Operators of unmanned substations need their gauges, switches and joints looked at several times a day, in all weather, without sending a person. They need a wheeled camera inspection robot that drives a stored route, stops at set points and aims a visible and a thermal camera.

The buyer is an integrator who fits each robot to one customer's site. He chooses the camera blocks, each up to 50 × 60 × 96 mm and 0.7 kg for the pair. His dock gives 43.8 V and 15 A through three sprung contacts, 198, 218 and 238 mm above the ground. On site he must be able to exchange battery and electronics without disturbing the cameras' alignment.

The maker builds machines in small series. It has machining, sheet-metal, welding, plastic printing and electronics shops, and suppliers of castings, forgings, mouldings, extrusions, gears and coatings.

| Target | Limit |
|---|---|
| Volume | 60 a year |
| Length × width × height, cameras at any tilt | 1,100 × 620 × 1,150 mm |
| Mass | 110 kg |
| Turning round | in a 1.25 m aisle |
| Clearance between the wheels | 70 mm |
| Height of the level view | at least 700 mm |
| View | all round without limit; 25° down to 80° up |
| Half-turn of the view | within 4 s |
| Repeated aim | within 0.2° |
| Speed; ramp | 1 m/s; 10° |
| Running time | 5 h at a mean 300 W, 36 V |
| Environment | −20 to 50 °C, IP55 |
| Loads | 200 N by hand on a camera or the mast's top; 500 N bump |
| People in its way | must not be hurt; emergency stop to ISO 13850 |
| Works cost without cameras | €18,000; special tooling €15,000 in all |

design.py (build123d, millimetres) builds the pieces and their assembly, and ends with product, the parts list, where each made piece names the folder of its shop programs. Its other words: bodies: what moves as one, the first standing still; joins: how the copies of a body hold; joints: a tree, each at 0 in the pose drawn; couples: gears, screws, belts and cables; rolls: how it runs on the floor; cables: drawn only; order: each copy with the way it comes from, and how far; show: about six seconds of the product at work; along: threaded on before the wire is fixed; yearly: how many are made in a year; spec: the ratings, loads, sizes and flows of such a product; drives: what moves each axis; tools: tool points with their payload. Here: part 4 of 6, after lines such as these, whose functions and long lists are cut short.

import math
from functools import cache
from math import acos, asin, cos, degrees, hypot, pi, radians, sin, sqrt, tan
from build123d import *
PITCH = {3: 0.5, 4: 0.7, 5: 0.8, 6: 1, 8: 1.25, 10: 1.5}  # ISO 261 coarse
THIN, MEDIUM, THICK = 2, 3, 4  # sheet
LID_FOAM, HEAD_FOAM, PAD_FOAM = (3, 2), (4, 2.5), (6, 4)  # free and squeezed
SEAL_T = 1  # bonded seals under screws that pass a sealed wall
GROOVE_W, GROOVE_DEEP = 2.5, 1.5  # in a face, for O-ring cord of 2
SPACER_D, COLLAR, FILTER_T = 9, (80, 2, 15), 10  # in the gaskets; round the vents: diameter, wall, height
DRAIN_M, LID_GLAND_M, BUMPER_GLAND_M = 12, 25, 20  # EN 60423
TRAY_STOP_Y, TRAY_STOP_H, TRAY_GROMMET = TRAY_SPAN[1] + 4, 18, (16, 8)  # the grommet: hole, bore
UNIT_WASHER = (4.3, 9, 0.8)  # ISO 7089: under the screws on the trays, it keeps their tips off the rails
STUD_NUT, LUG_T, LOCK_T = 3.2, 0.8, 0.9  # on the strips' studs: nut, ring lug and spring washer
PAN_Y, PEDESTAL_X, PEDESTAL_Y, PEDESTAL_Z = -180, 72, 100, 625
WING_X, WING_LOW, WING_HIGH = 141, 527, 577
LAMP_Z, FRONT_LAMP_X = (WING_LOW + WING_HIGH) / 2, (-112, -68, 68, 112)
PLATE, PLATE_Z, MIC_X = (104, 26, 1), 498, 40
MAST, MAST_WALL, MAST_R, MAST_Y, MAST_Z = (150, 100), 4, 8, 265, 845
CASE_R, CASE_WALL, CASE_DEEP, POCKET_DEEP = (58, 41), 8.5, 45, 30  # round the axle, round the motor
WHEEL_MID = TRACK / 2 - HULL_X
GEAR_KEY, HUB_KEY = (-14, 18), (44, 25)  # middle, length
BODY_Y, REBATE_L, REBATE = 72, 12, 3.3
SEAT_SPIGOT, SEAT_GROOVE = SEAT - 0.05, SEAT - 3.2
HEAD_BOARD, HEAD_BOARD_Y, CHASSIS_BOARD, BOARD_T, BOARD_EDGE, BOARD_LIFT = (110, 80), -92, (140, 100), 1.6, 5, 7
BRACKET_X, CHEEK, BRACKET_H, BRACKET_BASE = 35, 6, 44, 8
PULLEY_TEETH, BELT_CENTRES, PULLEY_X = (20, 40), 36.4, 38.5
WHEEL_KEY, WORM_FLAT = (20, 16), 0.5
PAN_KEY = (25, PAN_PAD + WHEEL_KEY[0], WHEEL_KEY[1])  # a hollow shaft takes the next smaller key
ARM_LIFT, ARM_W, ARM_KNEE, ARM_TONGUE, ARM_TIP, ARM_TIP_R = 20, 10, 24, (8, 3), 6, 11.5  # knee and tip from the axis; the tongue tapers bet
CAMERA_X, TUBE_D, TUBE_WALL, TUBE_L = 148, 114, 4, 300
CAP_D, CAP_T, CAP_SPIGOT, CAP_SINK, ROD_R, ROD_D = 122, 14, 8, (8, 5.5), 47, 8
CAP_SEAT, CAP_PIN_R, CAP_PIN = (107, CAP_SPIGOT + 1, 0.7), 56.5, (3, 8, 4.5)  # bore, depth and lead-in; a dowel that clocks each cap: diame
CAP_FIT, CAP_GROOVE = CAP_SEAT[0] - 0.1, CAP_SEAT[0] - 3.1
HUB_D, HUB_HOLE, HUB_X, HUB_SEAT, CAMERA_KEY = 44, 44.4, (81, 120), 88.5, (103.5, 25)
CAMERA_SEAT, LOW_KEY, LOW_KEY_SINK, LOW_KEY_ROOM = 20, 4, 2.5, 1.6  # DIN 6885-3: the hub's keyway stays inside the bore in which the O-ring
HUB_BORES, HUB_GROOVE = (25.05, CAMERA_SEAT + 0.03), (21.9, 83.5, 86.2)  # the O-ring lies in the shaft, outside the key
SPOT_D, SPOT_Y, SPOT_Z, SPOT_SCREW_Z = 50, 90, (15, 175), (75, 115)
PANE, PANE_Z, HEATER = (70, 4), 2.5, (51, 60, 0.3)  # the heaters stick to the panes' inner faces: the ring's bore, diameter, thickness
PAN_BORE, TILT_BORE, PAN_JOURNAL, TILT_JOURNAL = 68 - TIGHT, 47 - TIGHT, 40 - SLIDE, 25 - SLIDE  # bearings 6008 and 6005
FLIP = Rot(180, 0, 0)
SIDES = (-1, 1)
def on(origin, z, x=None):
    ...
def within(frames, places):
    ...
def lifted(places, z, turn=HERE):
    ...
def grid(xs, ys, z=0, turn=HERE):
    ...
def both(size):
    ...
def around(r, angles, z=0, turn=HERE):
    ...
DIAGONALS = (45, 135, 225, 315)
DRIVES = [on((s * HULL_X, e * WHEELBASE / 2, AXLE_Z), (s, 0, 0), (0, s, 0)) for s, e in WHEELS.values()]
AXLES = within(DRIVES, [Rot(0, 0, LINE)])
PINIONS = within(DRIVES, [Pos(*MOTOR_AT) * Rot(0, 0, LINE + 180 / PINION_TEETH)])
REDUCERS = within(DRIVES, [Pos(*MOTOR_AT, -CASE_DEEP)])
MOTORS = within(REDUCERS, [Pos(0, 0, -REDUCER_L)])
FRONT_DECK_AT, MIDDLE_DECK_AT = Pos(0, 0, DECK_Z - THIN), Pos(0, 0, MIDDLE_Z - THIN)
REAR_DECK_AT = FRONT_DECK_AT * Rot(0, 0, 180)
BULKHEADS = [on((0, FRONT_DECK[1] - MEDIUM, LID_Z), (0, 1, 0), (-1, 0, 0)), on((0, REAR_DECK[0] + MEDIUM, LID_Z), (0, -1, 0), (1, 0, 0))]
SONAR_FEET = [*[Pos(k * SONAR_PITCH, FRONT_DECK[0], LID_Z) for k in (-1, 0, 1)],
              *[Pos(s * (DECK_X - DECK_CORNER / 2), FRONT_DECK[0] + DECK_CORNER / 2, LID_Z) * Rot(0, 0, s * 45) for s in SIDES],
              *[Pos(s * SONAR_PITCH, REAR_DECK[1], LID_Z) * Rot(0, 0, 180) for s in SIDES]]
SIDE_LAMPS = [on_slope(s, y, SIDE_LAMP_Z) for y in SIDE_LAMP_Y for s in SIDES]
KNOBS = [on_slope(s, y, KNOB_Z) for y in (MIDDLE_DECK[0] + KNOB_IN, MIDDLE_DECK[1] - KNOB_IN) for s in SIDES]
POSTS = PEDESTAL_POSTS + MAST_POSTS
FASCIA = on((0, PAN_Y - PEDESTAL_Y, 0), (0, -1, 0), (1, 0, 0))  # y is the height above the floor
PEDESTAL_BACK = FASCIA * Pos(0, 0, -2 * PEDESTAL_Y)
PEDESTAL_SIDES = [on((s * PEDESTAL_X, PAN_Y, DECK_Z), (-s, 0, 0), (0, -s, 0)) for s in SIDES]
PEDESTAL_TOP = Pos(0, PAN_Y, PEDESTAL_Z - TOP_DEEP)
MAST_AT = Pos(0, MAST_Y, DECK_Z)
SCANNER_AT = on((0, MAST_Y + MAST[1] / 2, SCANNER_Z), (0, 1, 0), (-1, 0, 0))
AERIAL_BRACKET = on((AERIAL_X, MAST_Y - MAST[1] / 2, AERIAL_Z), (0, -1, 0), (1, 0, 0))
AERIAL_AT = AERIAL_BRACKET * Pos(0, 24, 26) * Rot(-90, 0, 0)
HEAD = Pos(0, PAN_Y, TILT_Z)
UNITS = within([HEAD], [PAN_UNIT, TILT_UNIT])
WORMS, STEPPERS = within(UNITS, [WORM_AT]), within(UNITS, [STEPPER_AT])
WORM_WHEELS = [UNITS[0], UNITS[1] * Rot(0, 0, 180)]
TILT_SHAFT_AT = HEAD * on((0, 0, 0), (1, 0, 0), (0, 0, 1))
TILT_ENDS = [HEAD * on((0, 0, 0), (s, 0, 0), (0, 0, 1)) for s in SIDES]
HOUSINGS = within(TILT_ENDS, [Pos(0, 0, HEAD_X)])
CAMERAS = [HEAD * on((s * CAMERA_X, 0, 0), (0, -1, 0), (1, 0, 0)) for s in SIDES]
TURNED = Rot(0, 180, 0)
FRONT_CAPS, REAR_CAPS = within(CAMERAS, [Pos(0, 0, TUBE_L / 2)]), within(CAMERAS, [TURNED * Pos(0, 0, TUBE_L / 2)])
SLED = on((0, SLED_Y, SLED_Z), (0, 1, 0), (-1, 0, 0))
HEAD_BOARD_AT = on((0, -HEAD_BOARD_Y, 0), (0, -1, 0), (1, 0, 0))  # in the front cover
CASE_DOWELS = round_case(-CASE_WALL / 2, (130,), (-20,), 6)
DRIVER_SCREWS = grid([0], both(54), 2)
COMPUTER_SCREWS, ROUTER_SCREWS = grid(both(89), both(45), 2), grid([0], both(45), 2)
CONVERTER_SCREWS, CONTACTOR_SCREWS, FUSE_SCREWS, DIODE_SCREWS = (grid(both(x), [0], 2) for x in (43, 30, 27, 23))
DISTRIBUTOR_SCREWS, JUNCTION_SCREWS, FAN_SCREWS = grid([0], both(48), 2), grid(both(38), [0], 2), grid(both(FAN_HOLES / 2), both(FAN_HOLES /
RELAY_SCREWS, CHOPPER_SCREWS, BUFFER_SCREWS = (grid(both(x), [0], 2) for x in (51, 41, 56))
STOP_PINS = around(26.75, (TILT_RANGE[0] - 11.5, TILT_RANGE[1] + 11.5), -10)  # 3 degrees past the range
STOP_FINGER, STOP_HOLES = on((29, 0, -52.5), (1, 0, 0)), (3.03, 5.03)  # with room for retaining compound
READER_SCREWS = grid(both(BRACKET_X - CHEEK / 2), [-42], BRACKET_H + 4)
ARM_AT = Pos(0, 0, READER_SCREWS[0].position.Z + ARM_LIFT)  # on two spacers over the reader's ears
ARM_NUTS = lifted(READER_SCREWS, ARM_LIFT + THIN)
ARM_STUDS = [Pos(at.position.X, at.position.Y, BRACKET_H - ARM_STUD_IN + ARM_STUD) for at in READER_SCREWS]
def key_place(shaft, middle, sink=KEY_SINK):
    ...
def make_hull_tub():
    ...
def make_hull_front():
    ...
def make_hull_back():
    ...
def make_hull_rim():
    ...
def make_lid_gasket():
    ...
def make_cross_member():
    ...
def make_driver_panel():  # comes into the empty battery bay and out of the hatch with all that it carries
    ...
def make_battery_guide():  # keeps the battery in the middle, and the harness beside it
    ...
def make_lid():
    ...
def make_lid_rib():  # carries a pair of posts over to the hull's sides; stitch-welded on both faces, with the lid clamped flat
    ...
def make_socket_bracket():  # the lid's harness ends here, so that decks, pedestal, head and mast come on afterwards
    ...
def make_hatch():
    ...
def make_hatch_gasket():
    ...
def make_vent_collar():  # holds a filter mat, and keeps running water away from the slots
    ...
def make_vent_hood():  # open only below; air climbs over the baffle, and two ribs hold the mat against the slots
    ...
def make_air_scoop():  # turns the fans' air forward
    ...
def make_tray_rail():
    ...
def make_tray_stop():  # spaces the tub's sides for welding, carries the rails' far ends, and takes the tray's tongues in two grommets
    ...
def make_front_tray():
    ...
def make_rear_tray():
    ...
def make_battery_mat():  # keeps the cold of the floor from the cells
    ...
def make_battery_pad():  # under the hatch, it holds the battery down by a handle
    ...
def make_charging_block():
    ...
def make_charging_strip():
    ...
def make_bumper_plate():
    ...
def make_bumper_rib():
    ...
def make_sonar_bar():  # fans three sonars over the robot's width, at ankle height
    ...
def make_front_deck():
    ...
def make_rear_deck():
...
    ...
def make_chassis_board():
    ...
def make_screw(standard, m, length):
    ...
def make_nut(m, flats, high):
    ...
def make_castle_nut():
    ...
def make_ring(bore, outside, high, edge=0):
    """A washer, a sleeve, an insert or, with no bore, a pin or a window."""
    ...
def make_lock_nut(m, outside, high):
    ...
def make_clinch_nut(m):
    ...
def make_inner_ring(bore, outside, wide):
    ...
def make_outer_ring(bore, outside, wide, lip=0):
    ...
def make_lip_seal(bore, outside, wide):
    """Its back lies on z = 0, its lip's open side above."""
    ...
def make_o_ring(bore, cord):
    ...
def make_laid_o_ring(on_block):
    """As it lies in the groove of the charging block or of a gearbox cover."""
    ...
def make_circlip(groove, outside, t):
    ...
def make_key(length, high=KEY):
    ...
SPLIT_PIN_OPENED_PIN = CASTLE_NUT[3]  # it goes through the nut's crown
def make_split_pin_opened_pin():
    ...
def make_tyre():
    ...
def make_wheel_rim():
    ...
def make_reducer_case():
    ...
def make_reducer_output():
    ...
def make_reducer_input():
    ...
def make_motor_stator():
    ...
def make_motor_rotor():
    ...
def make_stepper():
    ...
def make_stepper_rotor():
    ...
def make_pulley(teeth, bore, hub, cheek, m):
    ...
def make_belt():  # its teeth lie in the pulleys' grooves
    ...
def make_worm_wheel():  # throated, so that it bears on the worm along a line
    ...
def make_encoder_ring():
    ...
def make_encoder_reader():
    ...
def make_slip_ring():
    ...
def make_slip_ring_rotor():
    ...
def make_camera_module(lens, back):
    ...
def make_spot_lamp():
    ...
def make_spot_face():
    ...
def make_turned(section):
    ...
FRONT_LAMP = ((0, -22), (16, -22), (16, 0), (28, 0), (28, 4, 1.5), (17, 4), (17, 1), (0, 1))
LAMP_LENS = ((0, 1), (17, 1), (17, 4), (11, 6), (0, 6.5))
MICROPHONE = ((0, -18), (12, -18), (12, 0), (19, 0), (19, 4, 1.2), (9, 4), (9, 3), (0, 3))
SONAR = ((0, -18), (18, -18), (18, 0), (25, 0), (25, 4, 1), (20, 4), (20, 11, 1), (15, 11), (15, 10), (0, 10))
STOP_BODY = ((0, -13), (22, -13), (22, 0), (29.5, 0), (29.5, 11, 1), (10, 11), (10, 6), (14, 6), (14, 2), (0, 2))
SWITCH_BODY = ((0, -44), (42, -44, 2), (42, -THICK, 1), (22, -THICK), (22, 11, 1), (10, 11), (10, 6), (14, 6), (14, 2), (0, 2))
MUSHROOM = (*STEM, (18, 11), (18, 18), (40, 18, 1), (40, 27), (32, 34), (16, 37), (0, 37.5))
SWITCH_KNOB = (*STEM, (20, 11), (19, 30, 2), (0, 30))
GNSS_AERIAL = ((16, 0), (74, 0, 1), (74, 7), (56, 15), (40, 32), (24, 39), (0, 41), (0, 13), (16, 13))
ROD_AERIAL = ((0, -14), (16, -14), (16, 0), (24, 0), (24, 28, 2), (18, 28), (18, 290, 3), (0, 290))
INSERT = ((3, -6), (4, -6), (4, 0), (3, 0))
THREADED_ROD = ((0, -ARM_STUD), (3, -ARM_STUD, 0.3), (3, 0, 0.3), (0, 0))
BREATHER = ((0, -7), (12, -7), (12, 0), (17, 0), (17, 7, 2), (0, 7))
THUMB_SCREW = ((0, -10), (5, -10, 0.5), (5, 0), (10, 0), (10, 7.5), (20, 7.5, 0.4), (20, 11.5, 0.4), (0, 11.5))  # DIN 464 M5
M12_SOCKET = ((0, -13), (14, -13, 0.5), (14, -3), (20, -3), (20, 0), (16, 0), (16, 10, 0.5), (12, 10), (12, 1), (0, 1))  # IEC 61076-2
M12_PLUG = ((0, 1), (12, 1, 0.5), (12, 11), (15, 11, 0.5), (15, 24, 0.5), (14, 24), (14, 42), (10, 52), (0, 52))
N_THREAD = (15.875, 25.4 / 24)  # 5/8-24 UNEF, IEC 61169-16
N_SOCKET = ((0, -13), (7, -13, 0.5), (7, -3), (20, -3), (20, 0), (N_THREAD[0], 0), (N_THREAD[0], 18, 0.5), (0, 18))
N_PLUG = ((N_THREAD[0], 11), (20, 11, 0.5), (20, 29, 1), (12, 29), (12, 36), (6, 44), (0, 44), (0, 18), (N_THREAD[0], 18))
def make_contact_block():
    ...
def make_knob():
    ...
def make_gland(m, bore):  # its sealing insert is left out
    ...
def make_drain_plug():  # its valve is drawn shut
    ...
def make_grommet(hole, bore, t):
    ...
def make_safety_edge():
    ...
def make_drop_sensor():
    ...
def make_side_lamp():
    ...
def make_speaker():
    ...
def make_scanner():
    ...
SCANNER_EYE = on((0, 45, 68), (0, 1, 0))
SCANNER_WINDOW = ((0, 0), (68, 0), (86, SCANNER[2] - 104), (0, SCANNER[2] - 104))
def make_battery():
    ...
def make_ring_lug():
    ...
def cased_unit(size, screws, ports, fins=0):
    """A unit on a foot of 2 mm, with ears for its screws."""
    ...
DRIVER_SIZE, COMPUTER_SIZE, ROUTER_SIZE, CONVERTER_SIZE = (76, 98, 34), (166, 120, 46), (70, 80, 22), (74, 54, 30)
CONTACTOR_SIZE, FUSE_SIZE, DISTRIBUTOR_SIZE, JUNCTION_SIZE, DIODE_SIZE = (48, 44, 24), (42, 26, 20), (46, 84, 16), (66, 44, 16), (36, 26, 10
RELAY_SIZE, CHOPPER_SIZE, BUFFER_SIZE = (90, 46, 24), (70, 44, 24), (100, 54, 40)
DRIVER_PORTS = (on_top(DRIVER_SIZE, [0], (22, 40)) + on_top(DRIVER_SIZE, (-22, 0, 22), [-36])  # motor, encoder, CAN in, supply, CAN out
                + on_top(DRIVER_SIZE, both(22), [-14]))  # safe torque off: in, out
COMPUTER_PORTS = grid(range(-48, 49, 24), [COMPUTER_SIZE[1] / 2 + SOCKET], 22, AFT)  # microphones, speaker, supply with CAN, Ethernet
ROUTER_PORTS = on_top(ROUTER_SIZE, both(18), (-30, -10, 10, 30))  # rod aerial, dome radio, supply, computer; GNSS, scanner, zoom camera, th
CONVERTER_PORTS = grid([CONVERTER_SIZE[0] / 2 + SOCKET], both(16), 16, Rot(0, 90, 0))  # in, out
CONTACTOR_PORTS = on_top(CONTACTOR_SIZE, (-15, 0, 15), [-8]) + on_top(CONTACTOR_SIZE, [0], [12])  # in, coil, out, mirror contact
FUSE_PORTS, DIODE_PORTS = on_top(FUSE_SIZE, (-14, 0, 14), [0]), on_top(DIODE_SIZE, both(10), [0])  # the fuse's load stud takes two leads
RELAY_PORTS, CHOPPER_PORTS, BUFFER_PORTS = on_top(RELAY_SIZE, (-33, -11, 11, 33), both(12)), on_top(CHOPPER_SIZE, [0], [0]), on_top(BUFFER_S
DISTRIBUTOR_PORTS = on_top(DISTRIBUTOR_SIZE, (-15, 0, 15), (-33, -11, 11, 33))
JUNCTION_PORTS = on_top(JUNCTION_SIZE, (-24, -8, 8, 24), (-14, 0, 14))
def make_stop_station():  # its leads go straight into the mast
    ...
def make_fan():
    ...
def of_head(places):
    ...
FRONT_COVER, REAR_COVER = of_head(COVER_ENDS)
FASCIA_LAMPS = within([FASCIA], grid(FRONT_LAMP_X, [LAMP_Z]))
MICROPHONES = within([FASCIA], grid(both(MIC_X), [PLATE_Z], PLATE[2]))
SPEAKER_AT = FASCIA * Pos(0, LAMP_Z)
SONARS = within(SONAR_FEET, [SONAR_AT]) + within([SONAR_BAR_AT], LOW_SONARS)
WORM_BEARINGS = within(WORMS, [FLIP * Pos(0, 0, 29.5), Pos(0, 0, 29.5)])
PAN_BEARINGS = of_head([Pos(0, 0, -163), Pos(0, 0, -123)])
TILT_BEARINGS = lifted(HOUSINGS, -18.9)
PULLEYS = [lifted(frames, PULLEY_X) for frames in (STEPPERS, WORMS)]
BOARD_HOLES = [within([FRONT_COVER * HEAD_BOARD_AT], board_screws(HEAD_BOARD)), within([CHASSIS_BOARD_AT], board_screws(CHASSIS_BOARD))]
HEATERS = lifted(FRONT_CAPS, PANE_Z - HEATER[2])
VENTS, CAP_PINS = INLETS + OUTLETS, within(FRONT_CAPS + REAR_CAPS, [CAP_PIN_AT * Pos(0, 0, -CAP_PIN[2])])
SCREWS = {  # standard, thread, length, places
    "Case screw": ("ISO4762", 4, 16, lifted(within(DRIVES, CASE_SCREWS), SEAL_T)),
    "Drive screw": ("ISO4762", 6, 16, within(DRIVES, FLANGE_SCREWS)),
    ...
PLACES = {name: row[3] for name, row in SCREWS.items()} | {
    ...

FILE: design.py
    "Front deck": [FRONT_DECK_AT], "Middle deck": [MIDDLE_DECK_AT], "Rear deck": [REAR_DECK_AT], "Bulkhead": BULKHEADS, "Deck post": POSTS, "Deck knob": KNOBS, "Side lamp": SIDE_LAMPS,
    "Sonar bracket": SONAR_FEET, "Sonar": SONARS, "Sonar nut": lifted(SONARS[:len(SONAR_FEET)], -THIN, FLIP) + lifted(SONARS[len(SONAR_FEET):], -MEDIUM, FLIP),
    "Pedestal front": [FASCIA * Pos(0, 0, -MEDIUM)], "Pedestal back": [PEDESTAL_BACK], "Pedestal side": PEDESTAL_SIDES, "Pedestal top": [PEDESTAL_TOP],
    "Pedestal wing": [on((s * WING_X, PAN_Y, LAMP_Z), (-s, 0, 0), (0, -s, 0)) for s in SIDES], "Type plate": [FASCIA * Pos(0, PLATE_Z)],
    "Wing floor": grid(both((WING_X - MEDIUM + PEDESTAL_X) / 2), [PAN_Y], WING_LOW),
    "Front lamp": FASCIA_LAMPS, "Front lamp lens": FASCIA_LAMPS, "Lamp nut": lifted(FASCIA_LAMPS, -MEDIUM, FLIP), "Microphone": MICROPHONES, "Microphone nut": lifted(MICROPHONES, -MEDIUM - PLATE[2], FLIP),
    "Speaker ring": [SPEAKER_AT], "Speaker": lifted([SPEAKER_AT], -MEDIUM),
    "Mast foot": [MAST_AT], "Mast tube": [MAST_AT], "Mast cap": [Pos(0, MAST_Y, MAST_Z)], "Aerial stem": [Pos(0, MAST_Y, MAST_Z + THICK)], "GNSS aerial": [Pos(0, MAST_Y, MAST_Z + THICK + 42)],
    "Mast gland": MAST_LEAD_HOLES, "Scanner bracket": [SCANNER_AT], "Laser scanner": [SCANNER_AT], "Scanner window": [SCANNER_AT * SCANNER_EYE],
    "Aerial bracket": [AERIAL_BRACKET], "Rod aerial": [AERIAL_AT], "Aerial nut": lifted([AERIAL_AT], -THICK, FLIP),
    "Gearbox case": DRIVES, "Gearbox cover": DRIVES, "Case dowel": lifted(within(DRIVES, CASE_DOWELS), -14), "Flange O-ring": lifted(DRIVES, GROOVE_DEEP / 2),
    "Wheel seal": lifted(DRIVES, 23, FLIP), "Large bearing outer": DRIVES, "Large bearing inner": DRIVES, "Small bearing outer": lifted(DRIVES, -41), "Small bearing inner": lifted(DRIVES, -41),
    "Output shaft": AXLES, "Wheel gear": AXLES, "Gear key": within(AXLES, [key_place(22, GEAR_KEY[0])]), "Gear circlip": lifted(AXLES, -25.25), "Hub key": within(AXLES, [key_place(20, HUB_KEY[0])]),
    "Thrust ring": AXLES, "Wheel hub": AXLES, "Hub washer": lifted(AXLES, 60), "Hub nut": lifted(AXLES, 63), "Split pin": lifted(within(AXLES, [SPLIT_PIN]), SPLIT_PIN_OPENED_PIN / 2),
    "Wheel rim": lifted(AXLES, WHEEL_MID), "Tyre": lifted(AXLES, WHEEL_MID), "Wheel trim": AXLES, "Pinion": PINIONS, "Pinion washer": lifted(PINIONS, -3),
    "Reducer case": REDUCERS, "Reducer output": lifted(PINIONS, -CASE_DEEP), "Reducer input": MOTORS, "Wheel motor stator": MOTORS, "Wheel motor rotor": MOTORS,
    "Pan base": [HEAD], "Pan spindle": [HEAD], "Pan hub": [HEAD], "Pan seal": of_head([Pos(0, 0, -171.2)]), "Pan bearing inner": PAN_BEARINGS, "Pan bearing outer": PAN_BEARINGS,
    "Pan sleeve": lifted(PAN_BEARINGS[:1], 15), "Pan spacer": UNITS[:1], "Pan nut": lifted(UNITS[:1], BRACKET_H + 10), "Slip ring": [HEAD], "Slip ring rotor": [HEAD],
    "Torque tube": [HEAD], "Torque arm": [UNITS[0] * ARM_AT], "Torque arm spacer": within(UNITS[:1], READER_SCREWS),
    "Torque arm stud": within(UNITS[:1], ARM_STUDS), "Torque arm nut": within(UNITS[:1], ARM_NUTS),
    "Head body": [HEAD], "Front cover": [FRONT_COVER], "Rear cover": [REAR_COVER], "Head gasket": within([FRONT_COVER, REAR_COVER], [Pos(0, BODY_Y + sum(HEAD_FOAM) / 2) * Rot(90, 0, 0)]),
    "Head board": [FRONT_COVER * HEAD_BOARD_AT], "Board insert": lifted(BOARD_HOLES[0], -BOARD_T),
    "Worm bracket": UNITS, "Worm": WORMS, "Worm wheel": WORM_WHEELS, "Worm wheel key": [HEAD * key_place(*PAN_KEY[:2]), TILT_SHAFT_AT * key_place(*TILT_KEYS[2][:2])],
    "Worm bearing inner": WORM_BEARINGS, "Worm bearing outer": WORM_BEARINGS, "Worm circlip": lifted(WORM_BEARINGS, 7.1),
    "Stepper stator": lifted(STEPPERS, BRACKET_X - CHEEK), "Stepper rotor": lifted(STEPPERS, BRACKET_X - CHEEK), "Motor pulley": PULLEYS[0], "Worm pulley": PULLEYS[1], "Belt": lifted(PULLEYS[0], 11.5),
    "Encoder ring": UNITS, "Encoder reader": UNITS,
    "Tilt shaft": [TILT_SHAFT_AT], "Tilt spacer": UNITS[1:], "Tilt housing": HOUSINGS, "Tilt seal": lifted(HOUSINGS, 1, FLIP), "Tilt bearing inner": TILT_BEARINGS, "Tilt bearing outer": TILT_BEARINGS,
    "Pan hub O-ring": of_head([Pos(0, 0, -113)]), "Housing O-ring": lifted(HOUSINGS, -4.6), "Camera hub O-ring": lifted(TILT_ENDS, sum(HUB_GROOVE[1:]) / 2),
    "Stop pin": lifted(within(HOUSINGS[:1], STOP_PINS), -16), "Stop finger": lifted([TILT_SHAFT_AT * STOP_FINGER], -22),
    "Camera key": [TILT_SHAFT_AT * key_place(*key[:2], LOW_KEY_SINK) for key in TILT_KEYS[:2]], "Camera hub": TILT_ENDS, "Camera tube": [CAMERAS[0] * TURNED, CAMERAS[1]],
    "Front cap": FRONT_CAPS, "Rear cap": REAR_CAPS, "Cap O-ring": lifted(FRONT_CAPS + REAR_CAPS, -4), "Window O-ring": lifted(FRONT_CAPS, 1.7), "Window ring": FRONT_CAPS,
    "Cap pin": CAP_PINS, "Pane spacer": FRONT_CAPS, "Clear window heater": HEATERS[:1], "Window heater": HEATERS[1:],
    "Glass window": lifted(FRONT_CAPS[:1], PANE_Z), "Germanium window": lifted(FRONT_CAPS[1:], PANE_Z), "Tie rod": within(CAMERAS, around(ROD_R, DIAGONALS, CAP_SPIGOT - TUBE_L / 2)),
    "Camera sled": within(CAMERAS, [SLED]), "Zoom camera": CAMERAS[:1], "Thermal camera": CAMERAS[1:], "Lamp gland": [REAR_CAPS[0] * CAP_PORT], "Breather": [REAR_CAPS[1] * CAP_PORT],
    "Lamp shield": CAMERAS[:1], "Sun shield": CAMERAS[1:], "Lamp foot": CAMERAS[:1], "Spot lamp": CAMERAS[:1], "Spot lamp face": [CAMERAS[0] * Pos(0, SPOT_Y, SPOT_Z[1])],
}


def placed(name, piece=None):
    return [at * (piece or make_screw(*SCREWS[name][:3])) for at in PLACES[name]]


if __name__ == "__main__":
    assembly = Compound(children=[
        *placed("Hull tub", make_hull_tub()),  # Hull tub
        *placed("Hull front", make_hull_front()),  # Hull front
        *placed("Hull back", make_hull_back()),  # Hull back
        *placed("Hull rim", make_hull_rim()),  # Hull rim
        *placed("Cross member", make_cross_member()),  # Cross member
        *placed("Driver panel", make_driver_panel()),  # Driver panel
        *placed("Drain plug", make_drain_plug()),  # Drain plug
        *placed("Lid gasket", make_lid_gasket()),  # Lid gasket
        *placed("Lid", make_lid()),  # Lid
        *placed("Lid rib", make_lid_rib()),  # Lid rib
        *placed("Hatch", make_hatch()),  # Hatch
        *placed("Hatch gasket", make_hatch_gasket()),  # Hatch gasket
        *placed("Hatch spacer", make_ring(5.3, SPACER_D, LID_FOAM[1])),  # Hatch spacer
        *placed("Filter mat", make_ring(0, COLLAR[0] - 2 * COLLAR[1], FILTER_T)),  # Filter mat
        *placed("Drive clinch nut", make_clinch_nut(6)),  # Drive clinch nut
        *placed("Bumper clinch nut", make_clinch_nut(6)),  # Bumper clinch nut
        *placed("Lid clinch nut", make_clinch_nut(5)),  # Lid clinch nut
        *placed("Gasket spacer", make_ring(5.3, SPACER_D, LID_FOAM[1])),  # Gasket spacer
        *placed("Hatch clinch nut", make_clinch_nut(5)),  # Hatch clinch nut
        *placed("Knob clinch nut", make_clinch_nut(5)),  # Knob clinch nut
        *placed("Deck clinch nut", make_clinch_nut(3)),  # Deck clinch nut
        *placed("Tray clinch nut", make_clinch_nut(5)),  # Tray clinch nut
        *placed("Panel clinch nut", make_clinch_nut(4)),  # Panel clinch nut
        *placed("Case screw seal", make_ring(4.5, 7, SEAL_T)),  # Case screw seal
        *placed("Post screw seal", make_ring(6.7, 11, SEAL_T)),  # Post screw seal
        *placed("Front cap seal", make_ring(4.5, 7, SEAL_T)),  # Front cap seal
        *placed("Rear cap seal", make_ring(4.5, 7, SEAL_T)),  # Rear cap seal
        *placed("Stepper washer", make_ring(3.2, 7, 0.5)),  # Stepper washer
        *placed("Worm unit seal", make_ring(5.7, 10, SEAL_T)),  # Worm unit seal
        *placed("Front tray", make_front_tray()),  # Front tray
        *placed("Rear tray", make_rear_tray()),  # Rear tray
        *placed("Tray rail", make_tray_rail()),  # Tray rail
        *placed("Tray stop", make_tray_stop()),  # Tray stop
        *placed("Tray grommet", make_grommet(*TRAY_GROMMET, MEDIUM)),  # Tray grommet
        *placed("Front unit washer", make_ring(*UNIT_WASHER)),  # Front unit washer
        *placed("Rear unit washer", make_ring(*UNIT_WASHER)),  # Rear unit washer
        *placed("Battery", make_battery()),  # Battery
        *placed("Battery guide", make_battery_guide()),  # Battery guide
        *placed("Battery mat", make_battery_mat()),  # Battery mat
        *placed("Battery pad", make_battery_pad()),  # Battery pad
        *placed("Charging block", make_charging_block()),  # Charging block
        *placed("Charging strip", make_charging_strip()),  # Charging strip
        *placed("Strip seal", make_ring(4.5, 7, SEAL_T)),  # Strip seal
        *placed("Strip nut", make_nut(4, 7, STUD_NUT)),  # Strip nut
        *placed("Ring lug", make_ring_lug()),  # Ring lug
        *placed("Lug washer", make_ring(4.1, 7.6, LOCK_T)),  # Lug washer
        *placed("Lug nut", make_nut(4, 7, STUD_NUT)),  # Lug nut
        *placed("Block O-ring", make_laid_o_ring(True)),  # Block O-ring
        *placed("Emergency stop", make_stop_station()),  # Emergency stop
        *placed("Emergency stop head", make_turned(MUSHROOM)),  # Emergency stop head
        *placed("Stop gland", make_gland(12, 6.5)),  # Stop gland
        *placed("Release switch", make_turned(STOP_BODY)),  # Release switch
        *placed("Release switch knob", make_turned(SWITCH_KNOB)),  # Release switch knob
        *placed("Release switch contacts", make_contact_block()),  # Release switch contacts
        *placed("Main switch", make_turned(SWITCH_BODY)),  # Main switch
        *placed("Main switch knob", make_turned(SWITCH_KNOB)),  # Main switch knob
        *placed("Switch nut", make_nut(22, 27, 5)),  # Switch nut
        *placed("Wheel driver", cased_unit(DRIVER_SIZE, DRIVER_SCREWS, DRIVER_PORTS)),  # Wheel driver
        *placed("Computer", cased_unit(COMPUTER_SIZE, COMPUTER_SCREWS, COMPUTER_PORTS, 20)),  # Computer
        *placed("Radio router", cased_unit(ROUTER_SIZE, ROUTER_SCREWS, ROUTER_PORTS)),  # Radio router
        *placed("Converter 24 V", cased_unit(CONVERTER_SIZE, CONVERTER_SCREWS, CONVERTER_PORTS, 10)),  # Converter 24 V
        *placed("Converter 12 V", cased_unit(CONVERTER_SIZE, CONVERTER_SCREWS, CONVERTER_PORTS, 10)),  # Converter 12 V
        *placed("Contactor", cased_unit(CONTACTOR_SIZE, CONTACTOR_SCREWS, CONTACTOR_PORTS)),  # Contactor
        *placed("Main fuse", cased_unit(FUSE_SIZE, FUSE_SCREWS, FUSE_PORTS)),  # Main fuse
        *placed("Power distributor", cased_unit(DISTRIBUTOR_SIZE, DISTRIBUTOR_SCREWS, DISTRIBUTOR_PORTS)),  # Power distributor
        *placed("Charge diode", cased_unit(DIODE_SIZE, DIODE_SCREWS, DIODE_PORTS)),  # Charge diode
        *placed("Safety relay", cased_unit(RELAY_SIZE, RELAY_SCREWS, RELAY_PORTS)),  # Safety relay
        *placed("Brake chopper", cased_unit(CHOPPER_SIZE, CHOPPER_SCREWS, CHOPPER_PORTS)),  # Brake chopper
        *placed("Buffer battery", cased_unit(BUFFER_SIZE, BUFFER_SCREWS, BUFFER_PORTS)),  # Buffer battery
        *placed("Vent collar", make_vent_collar()),  # Vent collar
        *placed("Vent hood", make_vent_hood()),  # Vent hood
        *placed("Air scoop", make_air_scoop()),  # Air scoop
        *placed("Chassis board", make_chassis_board()),  # Chassis board
        *placed("Board spacer", make_ring(3.2, 6, BOARD_LIFT)),  # Board spacer
        *placed("Fan", make_fan()),  # Fan
        *placed("Lid gland", make_gland(LID_GLAND_M, 19)),  # Lid gland
        *placed("Socket bracket", make_socket_bracket()),  # Socket bracket
        *placed("Pedestal socket", make_turned(M12_SOCKET)),  # Pedestal socket
        *placed("Pedestal plug", make_turned(M12_PLUG)),  # Pedestal plug
        *placed("Head socket", make_turned(M12_SOCKET)),  # Head socket
        *placed("Head plug", make_turned(M12_PLUG)),  # Head plug
        *placed("Network socket", make_turned(M12_SOCKET)),  # Network socket
        *placed("Network plug", make_turned(M12_PLUG)),  # Network plug
        *placed("Coax socket", make_turned(N_SOCKET)),  # Coax socket

        *placed("Coax plug", make_turned(N_PLUG)),  # Coax plug
        *placed("Socket nut", make_nut(16, 19, 3)),  # Socket nut
        *placed("Coax nut", make_nut(N_THREAD[0], 19, 3)),  # Coax nut
        *placed("Junction box", cased_unit(JUNCTION_SIZE, JUNCTION_SCREWS, JUNCTION_PORTS)),  # Junction box
        *placed("Bumper plate", make_bumper_plate()),  # Bumper plate
        *placed("Bumper rib", make_bumper_rib()),  # Bumper rib
        *placed("Safety edge", make_safety_edge()),  # Safety edge
        *placed("Drop sensor", make_drop_sensor()),  # Drop sensor
        *placed("Bumper gland", make_gland(BUMPER_GLAND_M, 13)),  # Bumper gland
        *placed("Sonar bar", make_sonar_bar()),  # Sonar bar
        *placed("Front deck", make_front_deck()),  # Front deck
        *placed("Middle deck", make_middle_deck()),  # Middle deck
        *placed("Rear deck", make_rear_deck()),  # Rear deck
        *placed("Bulkhead", make_bulkhead()),  # Bulkhead
        *placed("Deck post", make_deck_post()),  # Deck post
        *placed("Deck knob", make_knob()),  # Deck knob
        *placed("Side lamp", make_side_lamp()),  # Side lamp
        *placed("Sonar bracket", make_sonar_bracket()),  # Sonar bracket
        *placed("Sonar", make_turned(SONAR)),  # Sonar
        *placed("Sonar nut", make_nut(18, 24, 4)),  # Sonar nut
        *placed("Pedestal front", make_pedestal_front()),  # Pedestal front
        *placed("Pedestal back", make_pedestal_back()),  # Pedestal back
        *placed("Pedestal door", make_pedestal_door()),  # Pedestal door
        *placed("Pedestal side", make_pedestal_side()),  # Pedestal side
        *placed("Pedestal top", make_pedestal_top()),  # Pedestal top
        *placed("Pedestal wing", make_pedestal_wing()),  # Pedestal wing
        *placed("Type plate", make_type_plate()),  # Type plate
        *placed("Wing floor", make_wing_floor()),  # Wing floor
        *placed("Front lamp", make_turned(FRONT_LAMP)),  # Front lamp
        *placed("Front lamp lens", make_turned(LAMP_LENS)),  # Front lamp lens
        *placed("Lamp nut", make_nut(16, 19, 3)),  # Lamp nut
        *placed("Microphone", make_turned(MICROPHONE)),  # Microphone
        *placed("Microphone nut", make_nut(12, 15, 3)),  # Microphone nut
        *placed("Speaker ring", make_speaker_ring()),  # Speaker ring
        *placed("Speaker", make_speaker()),  # Speaker
        *placed("Mast foot", make_mast_foot()),  # Mast foot
        *placed("Mast tube", make_mast_tube()),  # Mast tube
        *placed("Mast cap", make_mast_cap()),  # Mast cap
        *placed("Aerial stem", make_aerial_stem()),  # Aerial stem
        *placed("GNSS aerial", make_turned(GNSS_AERIAL)),  # GNSS aerial
        *placed("Mast gland", make_gland(12, 6.5)),  # Mast gland
        *placed("Scanner bracket", make_scanner_bracket()),  # Scanner bracket
        *placed("Laser scanner", make_scanner()),  # Laser scanner
        *placed("Scanner window", make_turned(SCANNER_WINDOW)),  # Scanner window
        *placed("Aerial bracket", make_aerial_bracket()),  # Aerial bracket
        *placed("Rod aerial", make_turned(ROD_AERIAL)),  # Rod aerial
        *placed("Aerial nut", make_nut(16, 19, 3)),  # Aerial nut
        *placed("Gearbox case", make_gearbox_case()),  # Gearbox case
        *placed("Gearbox cover", make_gearbox_cover()),  # Gearbox cover
        *placed("Case dowel", make_ring(0, 4, 14, 0.4)),  # Case dowel
        *placed("Flange O-ring", make_laid_o_ring(False)),  # Flange O-ring
        *placed("Wheel seal", make_lip_seal(25, 40, 7)),  # Wheel seal
        *placed("Large bearing outer", make_outer_ring(25, 52, 15)),  # Large bearing outer
        *placed("Large bearing inner", make_inner_ring(25, 52, 15)),  # Large bearing inner
        *placed("Small bearing outer", make_outer_ring(15, 35, 11)),  # Small bearing outer
        *placed("Small bearing inner", make_inner_ring(15, 35, 11)),  # Small bearing inner
        *placed("Output shaft", make_output_shaft()),  # Output shaft
        *placed("Wheel gear", make_wheel_gear()),  # Wheel gear
        *placed("Gear key", make_key(GEAR_KEY[1])),  # Gear key
        *placed("Gear circlip", make_circlip(21, 26.6, 1.2)),  # Gear circlip
        *placed("Hub key", make_key(HUB_KEY[1])),  # Hub key
        *placed("Thrust ring", make_thrust_ring()),  # Thrust ring
        *placed("Wheel hub", make_wheel_hub()),  # Wheel hub
        *placed("Hub washer", make_ring(17, 30, 3)),  # Hub washer
        *placed("Hub nut", make_castle_nut()),  # Hub nut
        *placed("Split pin", make_split_pin_opened_pin()),  # Split pin
        *placed("Wheel rim", make_wheel_rim()),  # Wheel rim
        *placed("Tyre", make_tyre()),  # Tyre
        *placed("Wheel trim", make_wheel_trim()),  # Wheel trim
        *placed("Pinion", make_pinion()),  # Pinion
        *placed("Pinion washer", make_ring(5.3, 20, 1.5)),  # Pinion washer
        *placed("Reducer case", make_reducer_case()),  # Reducer case
        *placed("Reducer output", make_reducer_output()),  # Reducer output
        *placed("Reducer input", make_reducer_input()),  # Reducer input
        *placed("Wheel motor stator", make_motor_stator()),  # Wheel motor stator
        *placed("Wheel motor rotor", make_motor_rotor()),  # Wheel motor rotor
        *placed("Pan base", make_pan_base()),  # Pan base
        *placed("Pan spindle", make_pan_spindle()),  # Pan spindle
        *placed("Pan hub", make_pan_hub()),  # Pan hub
        *placed("Pan seal", make_lip_seal(48, 68, 8)),  # Pan seal
        *placed("Pan bearing inner", make_inner_ring(40, 68, 15)),  # Pan bearing inner
        *placed("Pan bearing outer", make_outer_ring(40, 68, 15)),  # Pan bearing outer
        *placed("Pan sleeve", make_pan_sleeve()),  # Pan sleeve
        *placed("Pan spacer", make_pan_spacer()),  # Pan spacer
        *placed("Pan nut", make_lock_nut(25, 38, 7)),  # Pan nut
        *placed("Slip ring", make_slip_ring()),  # Slip ring
        *placed("Slip ring rotor", make_slip_ring_rotor()),  # Slip ring rotor
        *placed("Torque tube", make_torque_tube()),  # Torque tube
        *placed("Torque arm", make_torque_arm()),  # Torque arm
        *placed("Torque arm spacer", make_ring(3.2, 6, ARM_LIFT)),  # Torque arm spacer
        *placed("Head body", make_head_body()),  # Head body
        *placed("Front cover", make_front_cover()),  # Front cover
        *placed("Rear cover", make_rear_cover()),  # Rear cover
        *placed("Head gasket", make_head_gasket()),  # Head gasket
        *placed("Head board", make_head_board()),  # Head board
        *placed("Board insert", make_turned(INSERT)),  # Board insert
        *placed("Worm bracket", make_worm_bracket()),  # Worm bracket
        *placed("Worm", make_worm()),  # Worm
        *placed("Worm wheel", make_worm_wheel()),  # Worm wheel
        *placed("Worm wheel key", make_key(WHEEL_KEY[1])),  # Worm wheel key
        *placed("Worm bearing inner", make_inner_ring(8, 22, 7)),  # Worm bearing inner
        *placed("Worm bearing outer", make_outer_ring(8, 22, 7, 25)),  # Worm bearing outer
        *placed("Worm circlip", make_circlip(7.6, 10.6, 0.8)),  # Worm circlip
        *placed("Stepper stator", make_stepper()),  # Stepper stator
        *placed("Stepper rotor", make_stepper_rotor()),  # Stepper rotor
        *placed("Motor pulley", make_pulley(PULLEY_TEETH[0], 5, 15, 16, 3)),  # Motor pulley
        *placed("Worm pulley", make_pulley(PULLEY_TEETH[1], 8, 18, 28, 4)),  # Worm pulley
        *placed("Belt", make_belt()),  # Belt
        *placed("Encoder ring", make_encoder_ring()),  # Encoder ring
        *placed("Encoder reader", make_encoder_reader()),  # Encoder reader
        *placed("Tilt shaft", make_tilt_shaft()),  # Tilt shaft
        *placed("Tilt spacer", make_tilt_spacer()),  # Tilt spacer
        *placed("Tilt housing", make_tilt_housing()),  # Tilt housing
        *placed("Tilt seal", make_lip_seal(TILT_JOURNAL, 40, 7)),  # Tilt seal
        *placed("Tilt bearing inner", make_inner_ring(25, 47, 12)),  # Tilt bearing inner
        *placed("Tilt bearing outer", make_outer_ring(25, 47, 12)),  # Tilt bearing outer
        *placed("Pan hub O-ring", make_o_ring(SEAT_GROOVE - 0.4, 2)),  # Pan hub O-ring
        *placed("Housing O-ring", make_o_ring(SEAT_GROOVE - 0.4, 2)),  # Housing O-ring
        *placed("Camera hub O-ring", make_o_ring(HUB_GROOVE[0] - 0.4, 2)),  # Camera hub O-ring
        *placed("Stop pin", make_ring(0, 3, 16, 0.3)),  # Stop pin
        *placed("Stop finger", make_ring(0, 5, 22, 0.5)),  # Stop finger
        *placed("Camera key", make_key(CAMERA_KEY[1], LOW_KEY)),  # Camera key
        *placed("Camera hub", make_camera_hub()),  # Camera hub
        *placed("Cap pin", make_ring(0, *CAP_PIN[:2], 0.3)),  # Cap pin
        *placed("Window heater", make_ring(*HEATER)),  # Window heater
        *placed("Clear window heater", make_ring(0, *HEATER[1:])),  # Clear window heater
        *placed("Camera tube", make_camera_tube()),  # Camera tube
        *placed("Front cap", make_front_cap()),  # Front cap
        *placed("Rear cap", make_rear_cap()),  # Rear cap
        *placed("Cap O-ring", make_o_ring(CAP_GROOVE - 0.4, 2)),  # Cap O-ring
        *placed("Window O-ring", make_o_ring(62, 2)),  # Window O-ring
        *placed("Window ring", make_window_ring()),  # Window ring
        *placed("Pane spacer", make_pane_spacer()),  # Pane spacer
        *placed("Glass window", make_ring(0, *PANE, 0.3)),  # Glass window
        *placed("Germanium window", make_ring(0, *PANE, 0.3)),  # Germanium window
        *placed("Tie rod", make_tie_rod()),  # Tie rod
        *placed("Camera sled", make_camera_sled()),  # Camera sled
        *placed("Zoom camera", make_camera_module(48, 48)),  # Zoom camera
        *placed("Thermal camera", make_camera_module(54, 56)),  # Thermal camera
        *placed("Lamp gland", make_gland(12, 6.5)),  # Lamp gland
        *placed("Breather", make_turned(BREATHER)),  # Breather
        *placed("Lamp shield", make_lamp_shield()),  # Lamp shield
        *placed("Sun shield", make_sun_shield()),  # Sun shield
        *placed("Lamp foot", make_lamp_foot()),  # Lamp foot
        *placed("Spot lamp", make_spot_lamp()),  # Spot lamp
        *placed("Spot lamp face", make_spot_face()),  # Spot lamp face
        *placed("Case screw"),  # Case screw
        *placed("Drive screw"),  # Drive screw
        *placed("Reducer screw"),  # Reducer screw
        *placed("Motor screw"),  # Motor screw
        *placed("Collar screw"),  # Collar screw
        *placed("Pinion screw"),  # Pinion screw
        *placed("Wheel bolt"),  # Wheel bolt
        *placed("Trim screw"),  # Trim screw
        *placed("Lid screw"),  # Lid screw
        *placed("Tray screw", make_turned(THUMB_SCREW)),  # Tray screw
        *placed("Panel screw"),  # Panel screw
        *placed("Hood screw"),  # Hood screw
        *placed("Socket bracket screw"),  # Socket bracket screw
        *placed("Door screw"),  # Door screw
        *placed("Hatch screw"),  # Hatch screw
        *placed("Panel unit screw"),  # Panel unit screw
        *placed("Chopper screw"),  # Chopper screw
        *placed("Pinch screw"),  # Pinch screw
        *placed("Bumper screw"),  # Bumper screw
        *placed("Edge screw"),  # Edge screw
        *placed("Drop sensor screw"),  # Drop sensor screw
        *placed("Block screw"),  # Block screw
        *placed("Strip screw"),  # Strip screw
        *placed("Driver screw"),  # Driver screw
        *placed("Front unit screw"),  # Front unit screw
        *placed("Rear unit screw"),  # Rear unit screw
        *placed("Chassis board screw"),  # Chassis board screw
        *placed("Fan screw"),  # Fan screw
        *placed("Deck fitting screw"),  # Deck fitting screw
        *placed("Bulkhead screw"),  # Bulkhead screw
        *placed("Post screw"),  # Post screw
        *placed("Pedestal screw"),  # Pedestal screw
        *placed("Mast screw"),  # Mast screw
        *placed("Side lamp screw"),  # Side lamp screw
        *placed("Top plate screw"),  # Top plate screw
        *placed("Speaker screw"),  # Speaker screw
        *placed("Scanner bracket screw"),  # Scanner bracket screw
        *placed("Scanner screw"),  # Scanner screw
        *placed("Aerial screw"),  # Aerial screw
        *placed("Stop screw"),  # Stop screw
        *placed("Foot screw"),  # Foot screw
        *placed("Spindle screw"),  # Spindle screw
        *placed("Slip ring screw"),  # Slip ring screw
        *placed("Pan hub screw"),  # Pan hub screw
        *placed("Housing screw"),  # Housing screw
        *placed("Worm unit screw"),  # Worm unit screw
        *placed("Stepper screw"),  # Stepper screw
        *placed("Reader screw"),  # Reader screw
        *placed("Torque arm stud", make_turned(THREADED_ROD)),  # Torque arm stud
        *placed("Torque arm nut", make_nut(3, 5.5, 2.4)),  # Torque arm nut
        *placed("Motor pulley screw"),  # Motor pulley screw
        *placed("Worm pulley screw"),  # Worm pulley screw
        *placed("Ring screw"),  # Ring screw
        *placed("Cover screw"),  # Cover screw
        *placed("Head board screw"),  # Head board screw
        *placed("Front cap screw"),  # Front cap screw
        *placed("Rear cap screw"),  # Rear cap screw
        *placed("Shield screw"),  # Shield screw
        *placed("Lamp screw"),  # Lamp screw
        *placed("Sled screw"),  # Sled screw
        *placed("Module screw"),  # Module screw
    ])


# The product

def copies(*names, share=None):
    """The copies of those pieces; with share = (k, n), the k-th of n equal parts of each."""
    k, n = share or (0, 1)
    return [f"{name}-{i + 1}" for name in names for i in range(len(PLACES[name]) * k // n, len(PLACES[name]) * (k + 1) // n)]


def place_of(copy):
    name, _, number = copy.rpartition("-")
    return PLACES[name][int(number) - 1]


def xyz(vector):
    return [round(v, 4) + 0 for v in Vector(vector)]


def spot(frame, x=0, y=0, z=0):
    return xyz((frame * Pos(x, y, z)).position)


def way(frame, x=0, y=0, z=1):
    return xyz((frame * Pos(x, y, z)).position - frame.position)


def made(name, material, finish, **more):
    return {name: {"folder": name.lower().replace(" ", "_"), "material": material, "finish": finish, **more}}


def bought(names, sold_as, material, finish, grams=None, **more):
    names, finishes, masses = ([v] if not isinstance(v, tuple) else v for v in (names, finish, grams))
    return {name: {"bought": sold_as, "material": material, "finish": finishes[k % len(finishes)], **({"grams": masses[k % len(masses)]} if grams else {}), **(more if k == 0 else {})}
            for k, name in enumerate(names)}


def thread(male, d, pitch, z0, z1):
    return [{"male": male, "d": d, "pitch": pitch, "from": [0, 0, z0], "to": [0, 0, z1]}]


def tapped(places, m, start, end):
    return [{"male": False, "d": m, "pitch": PITCH[m], "from": spot(at, z=-start), "to": spot(at, z=-end)} for at in places]


BLACK, BLUE, CREAM = "#16181a paint", "#3f5fa3 paint", "#e4e1d3 paint"
SHEET, BAR, STEEL, STAINLESS = "aluminium 5052-H32", "aluminium 6061-T6", "steel", "stainless steel A2"
DARK_SCREWS = ("Drive screw", "Case screw", "Hood screw", "Chopper screw", "Edge screw", "Bumper screw", "Mast screw", "Speaker screw", "Aerial screw", "Deck fitting screw", "Lid screw", "Foot screw")

PIECES = {}
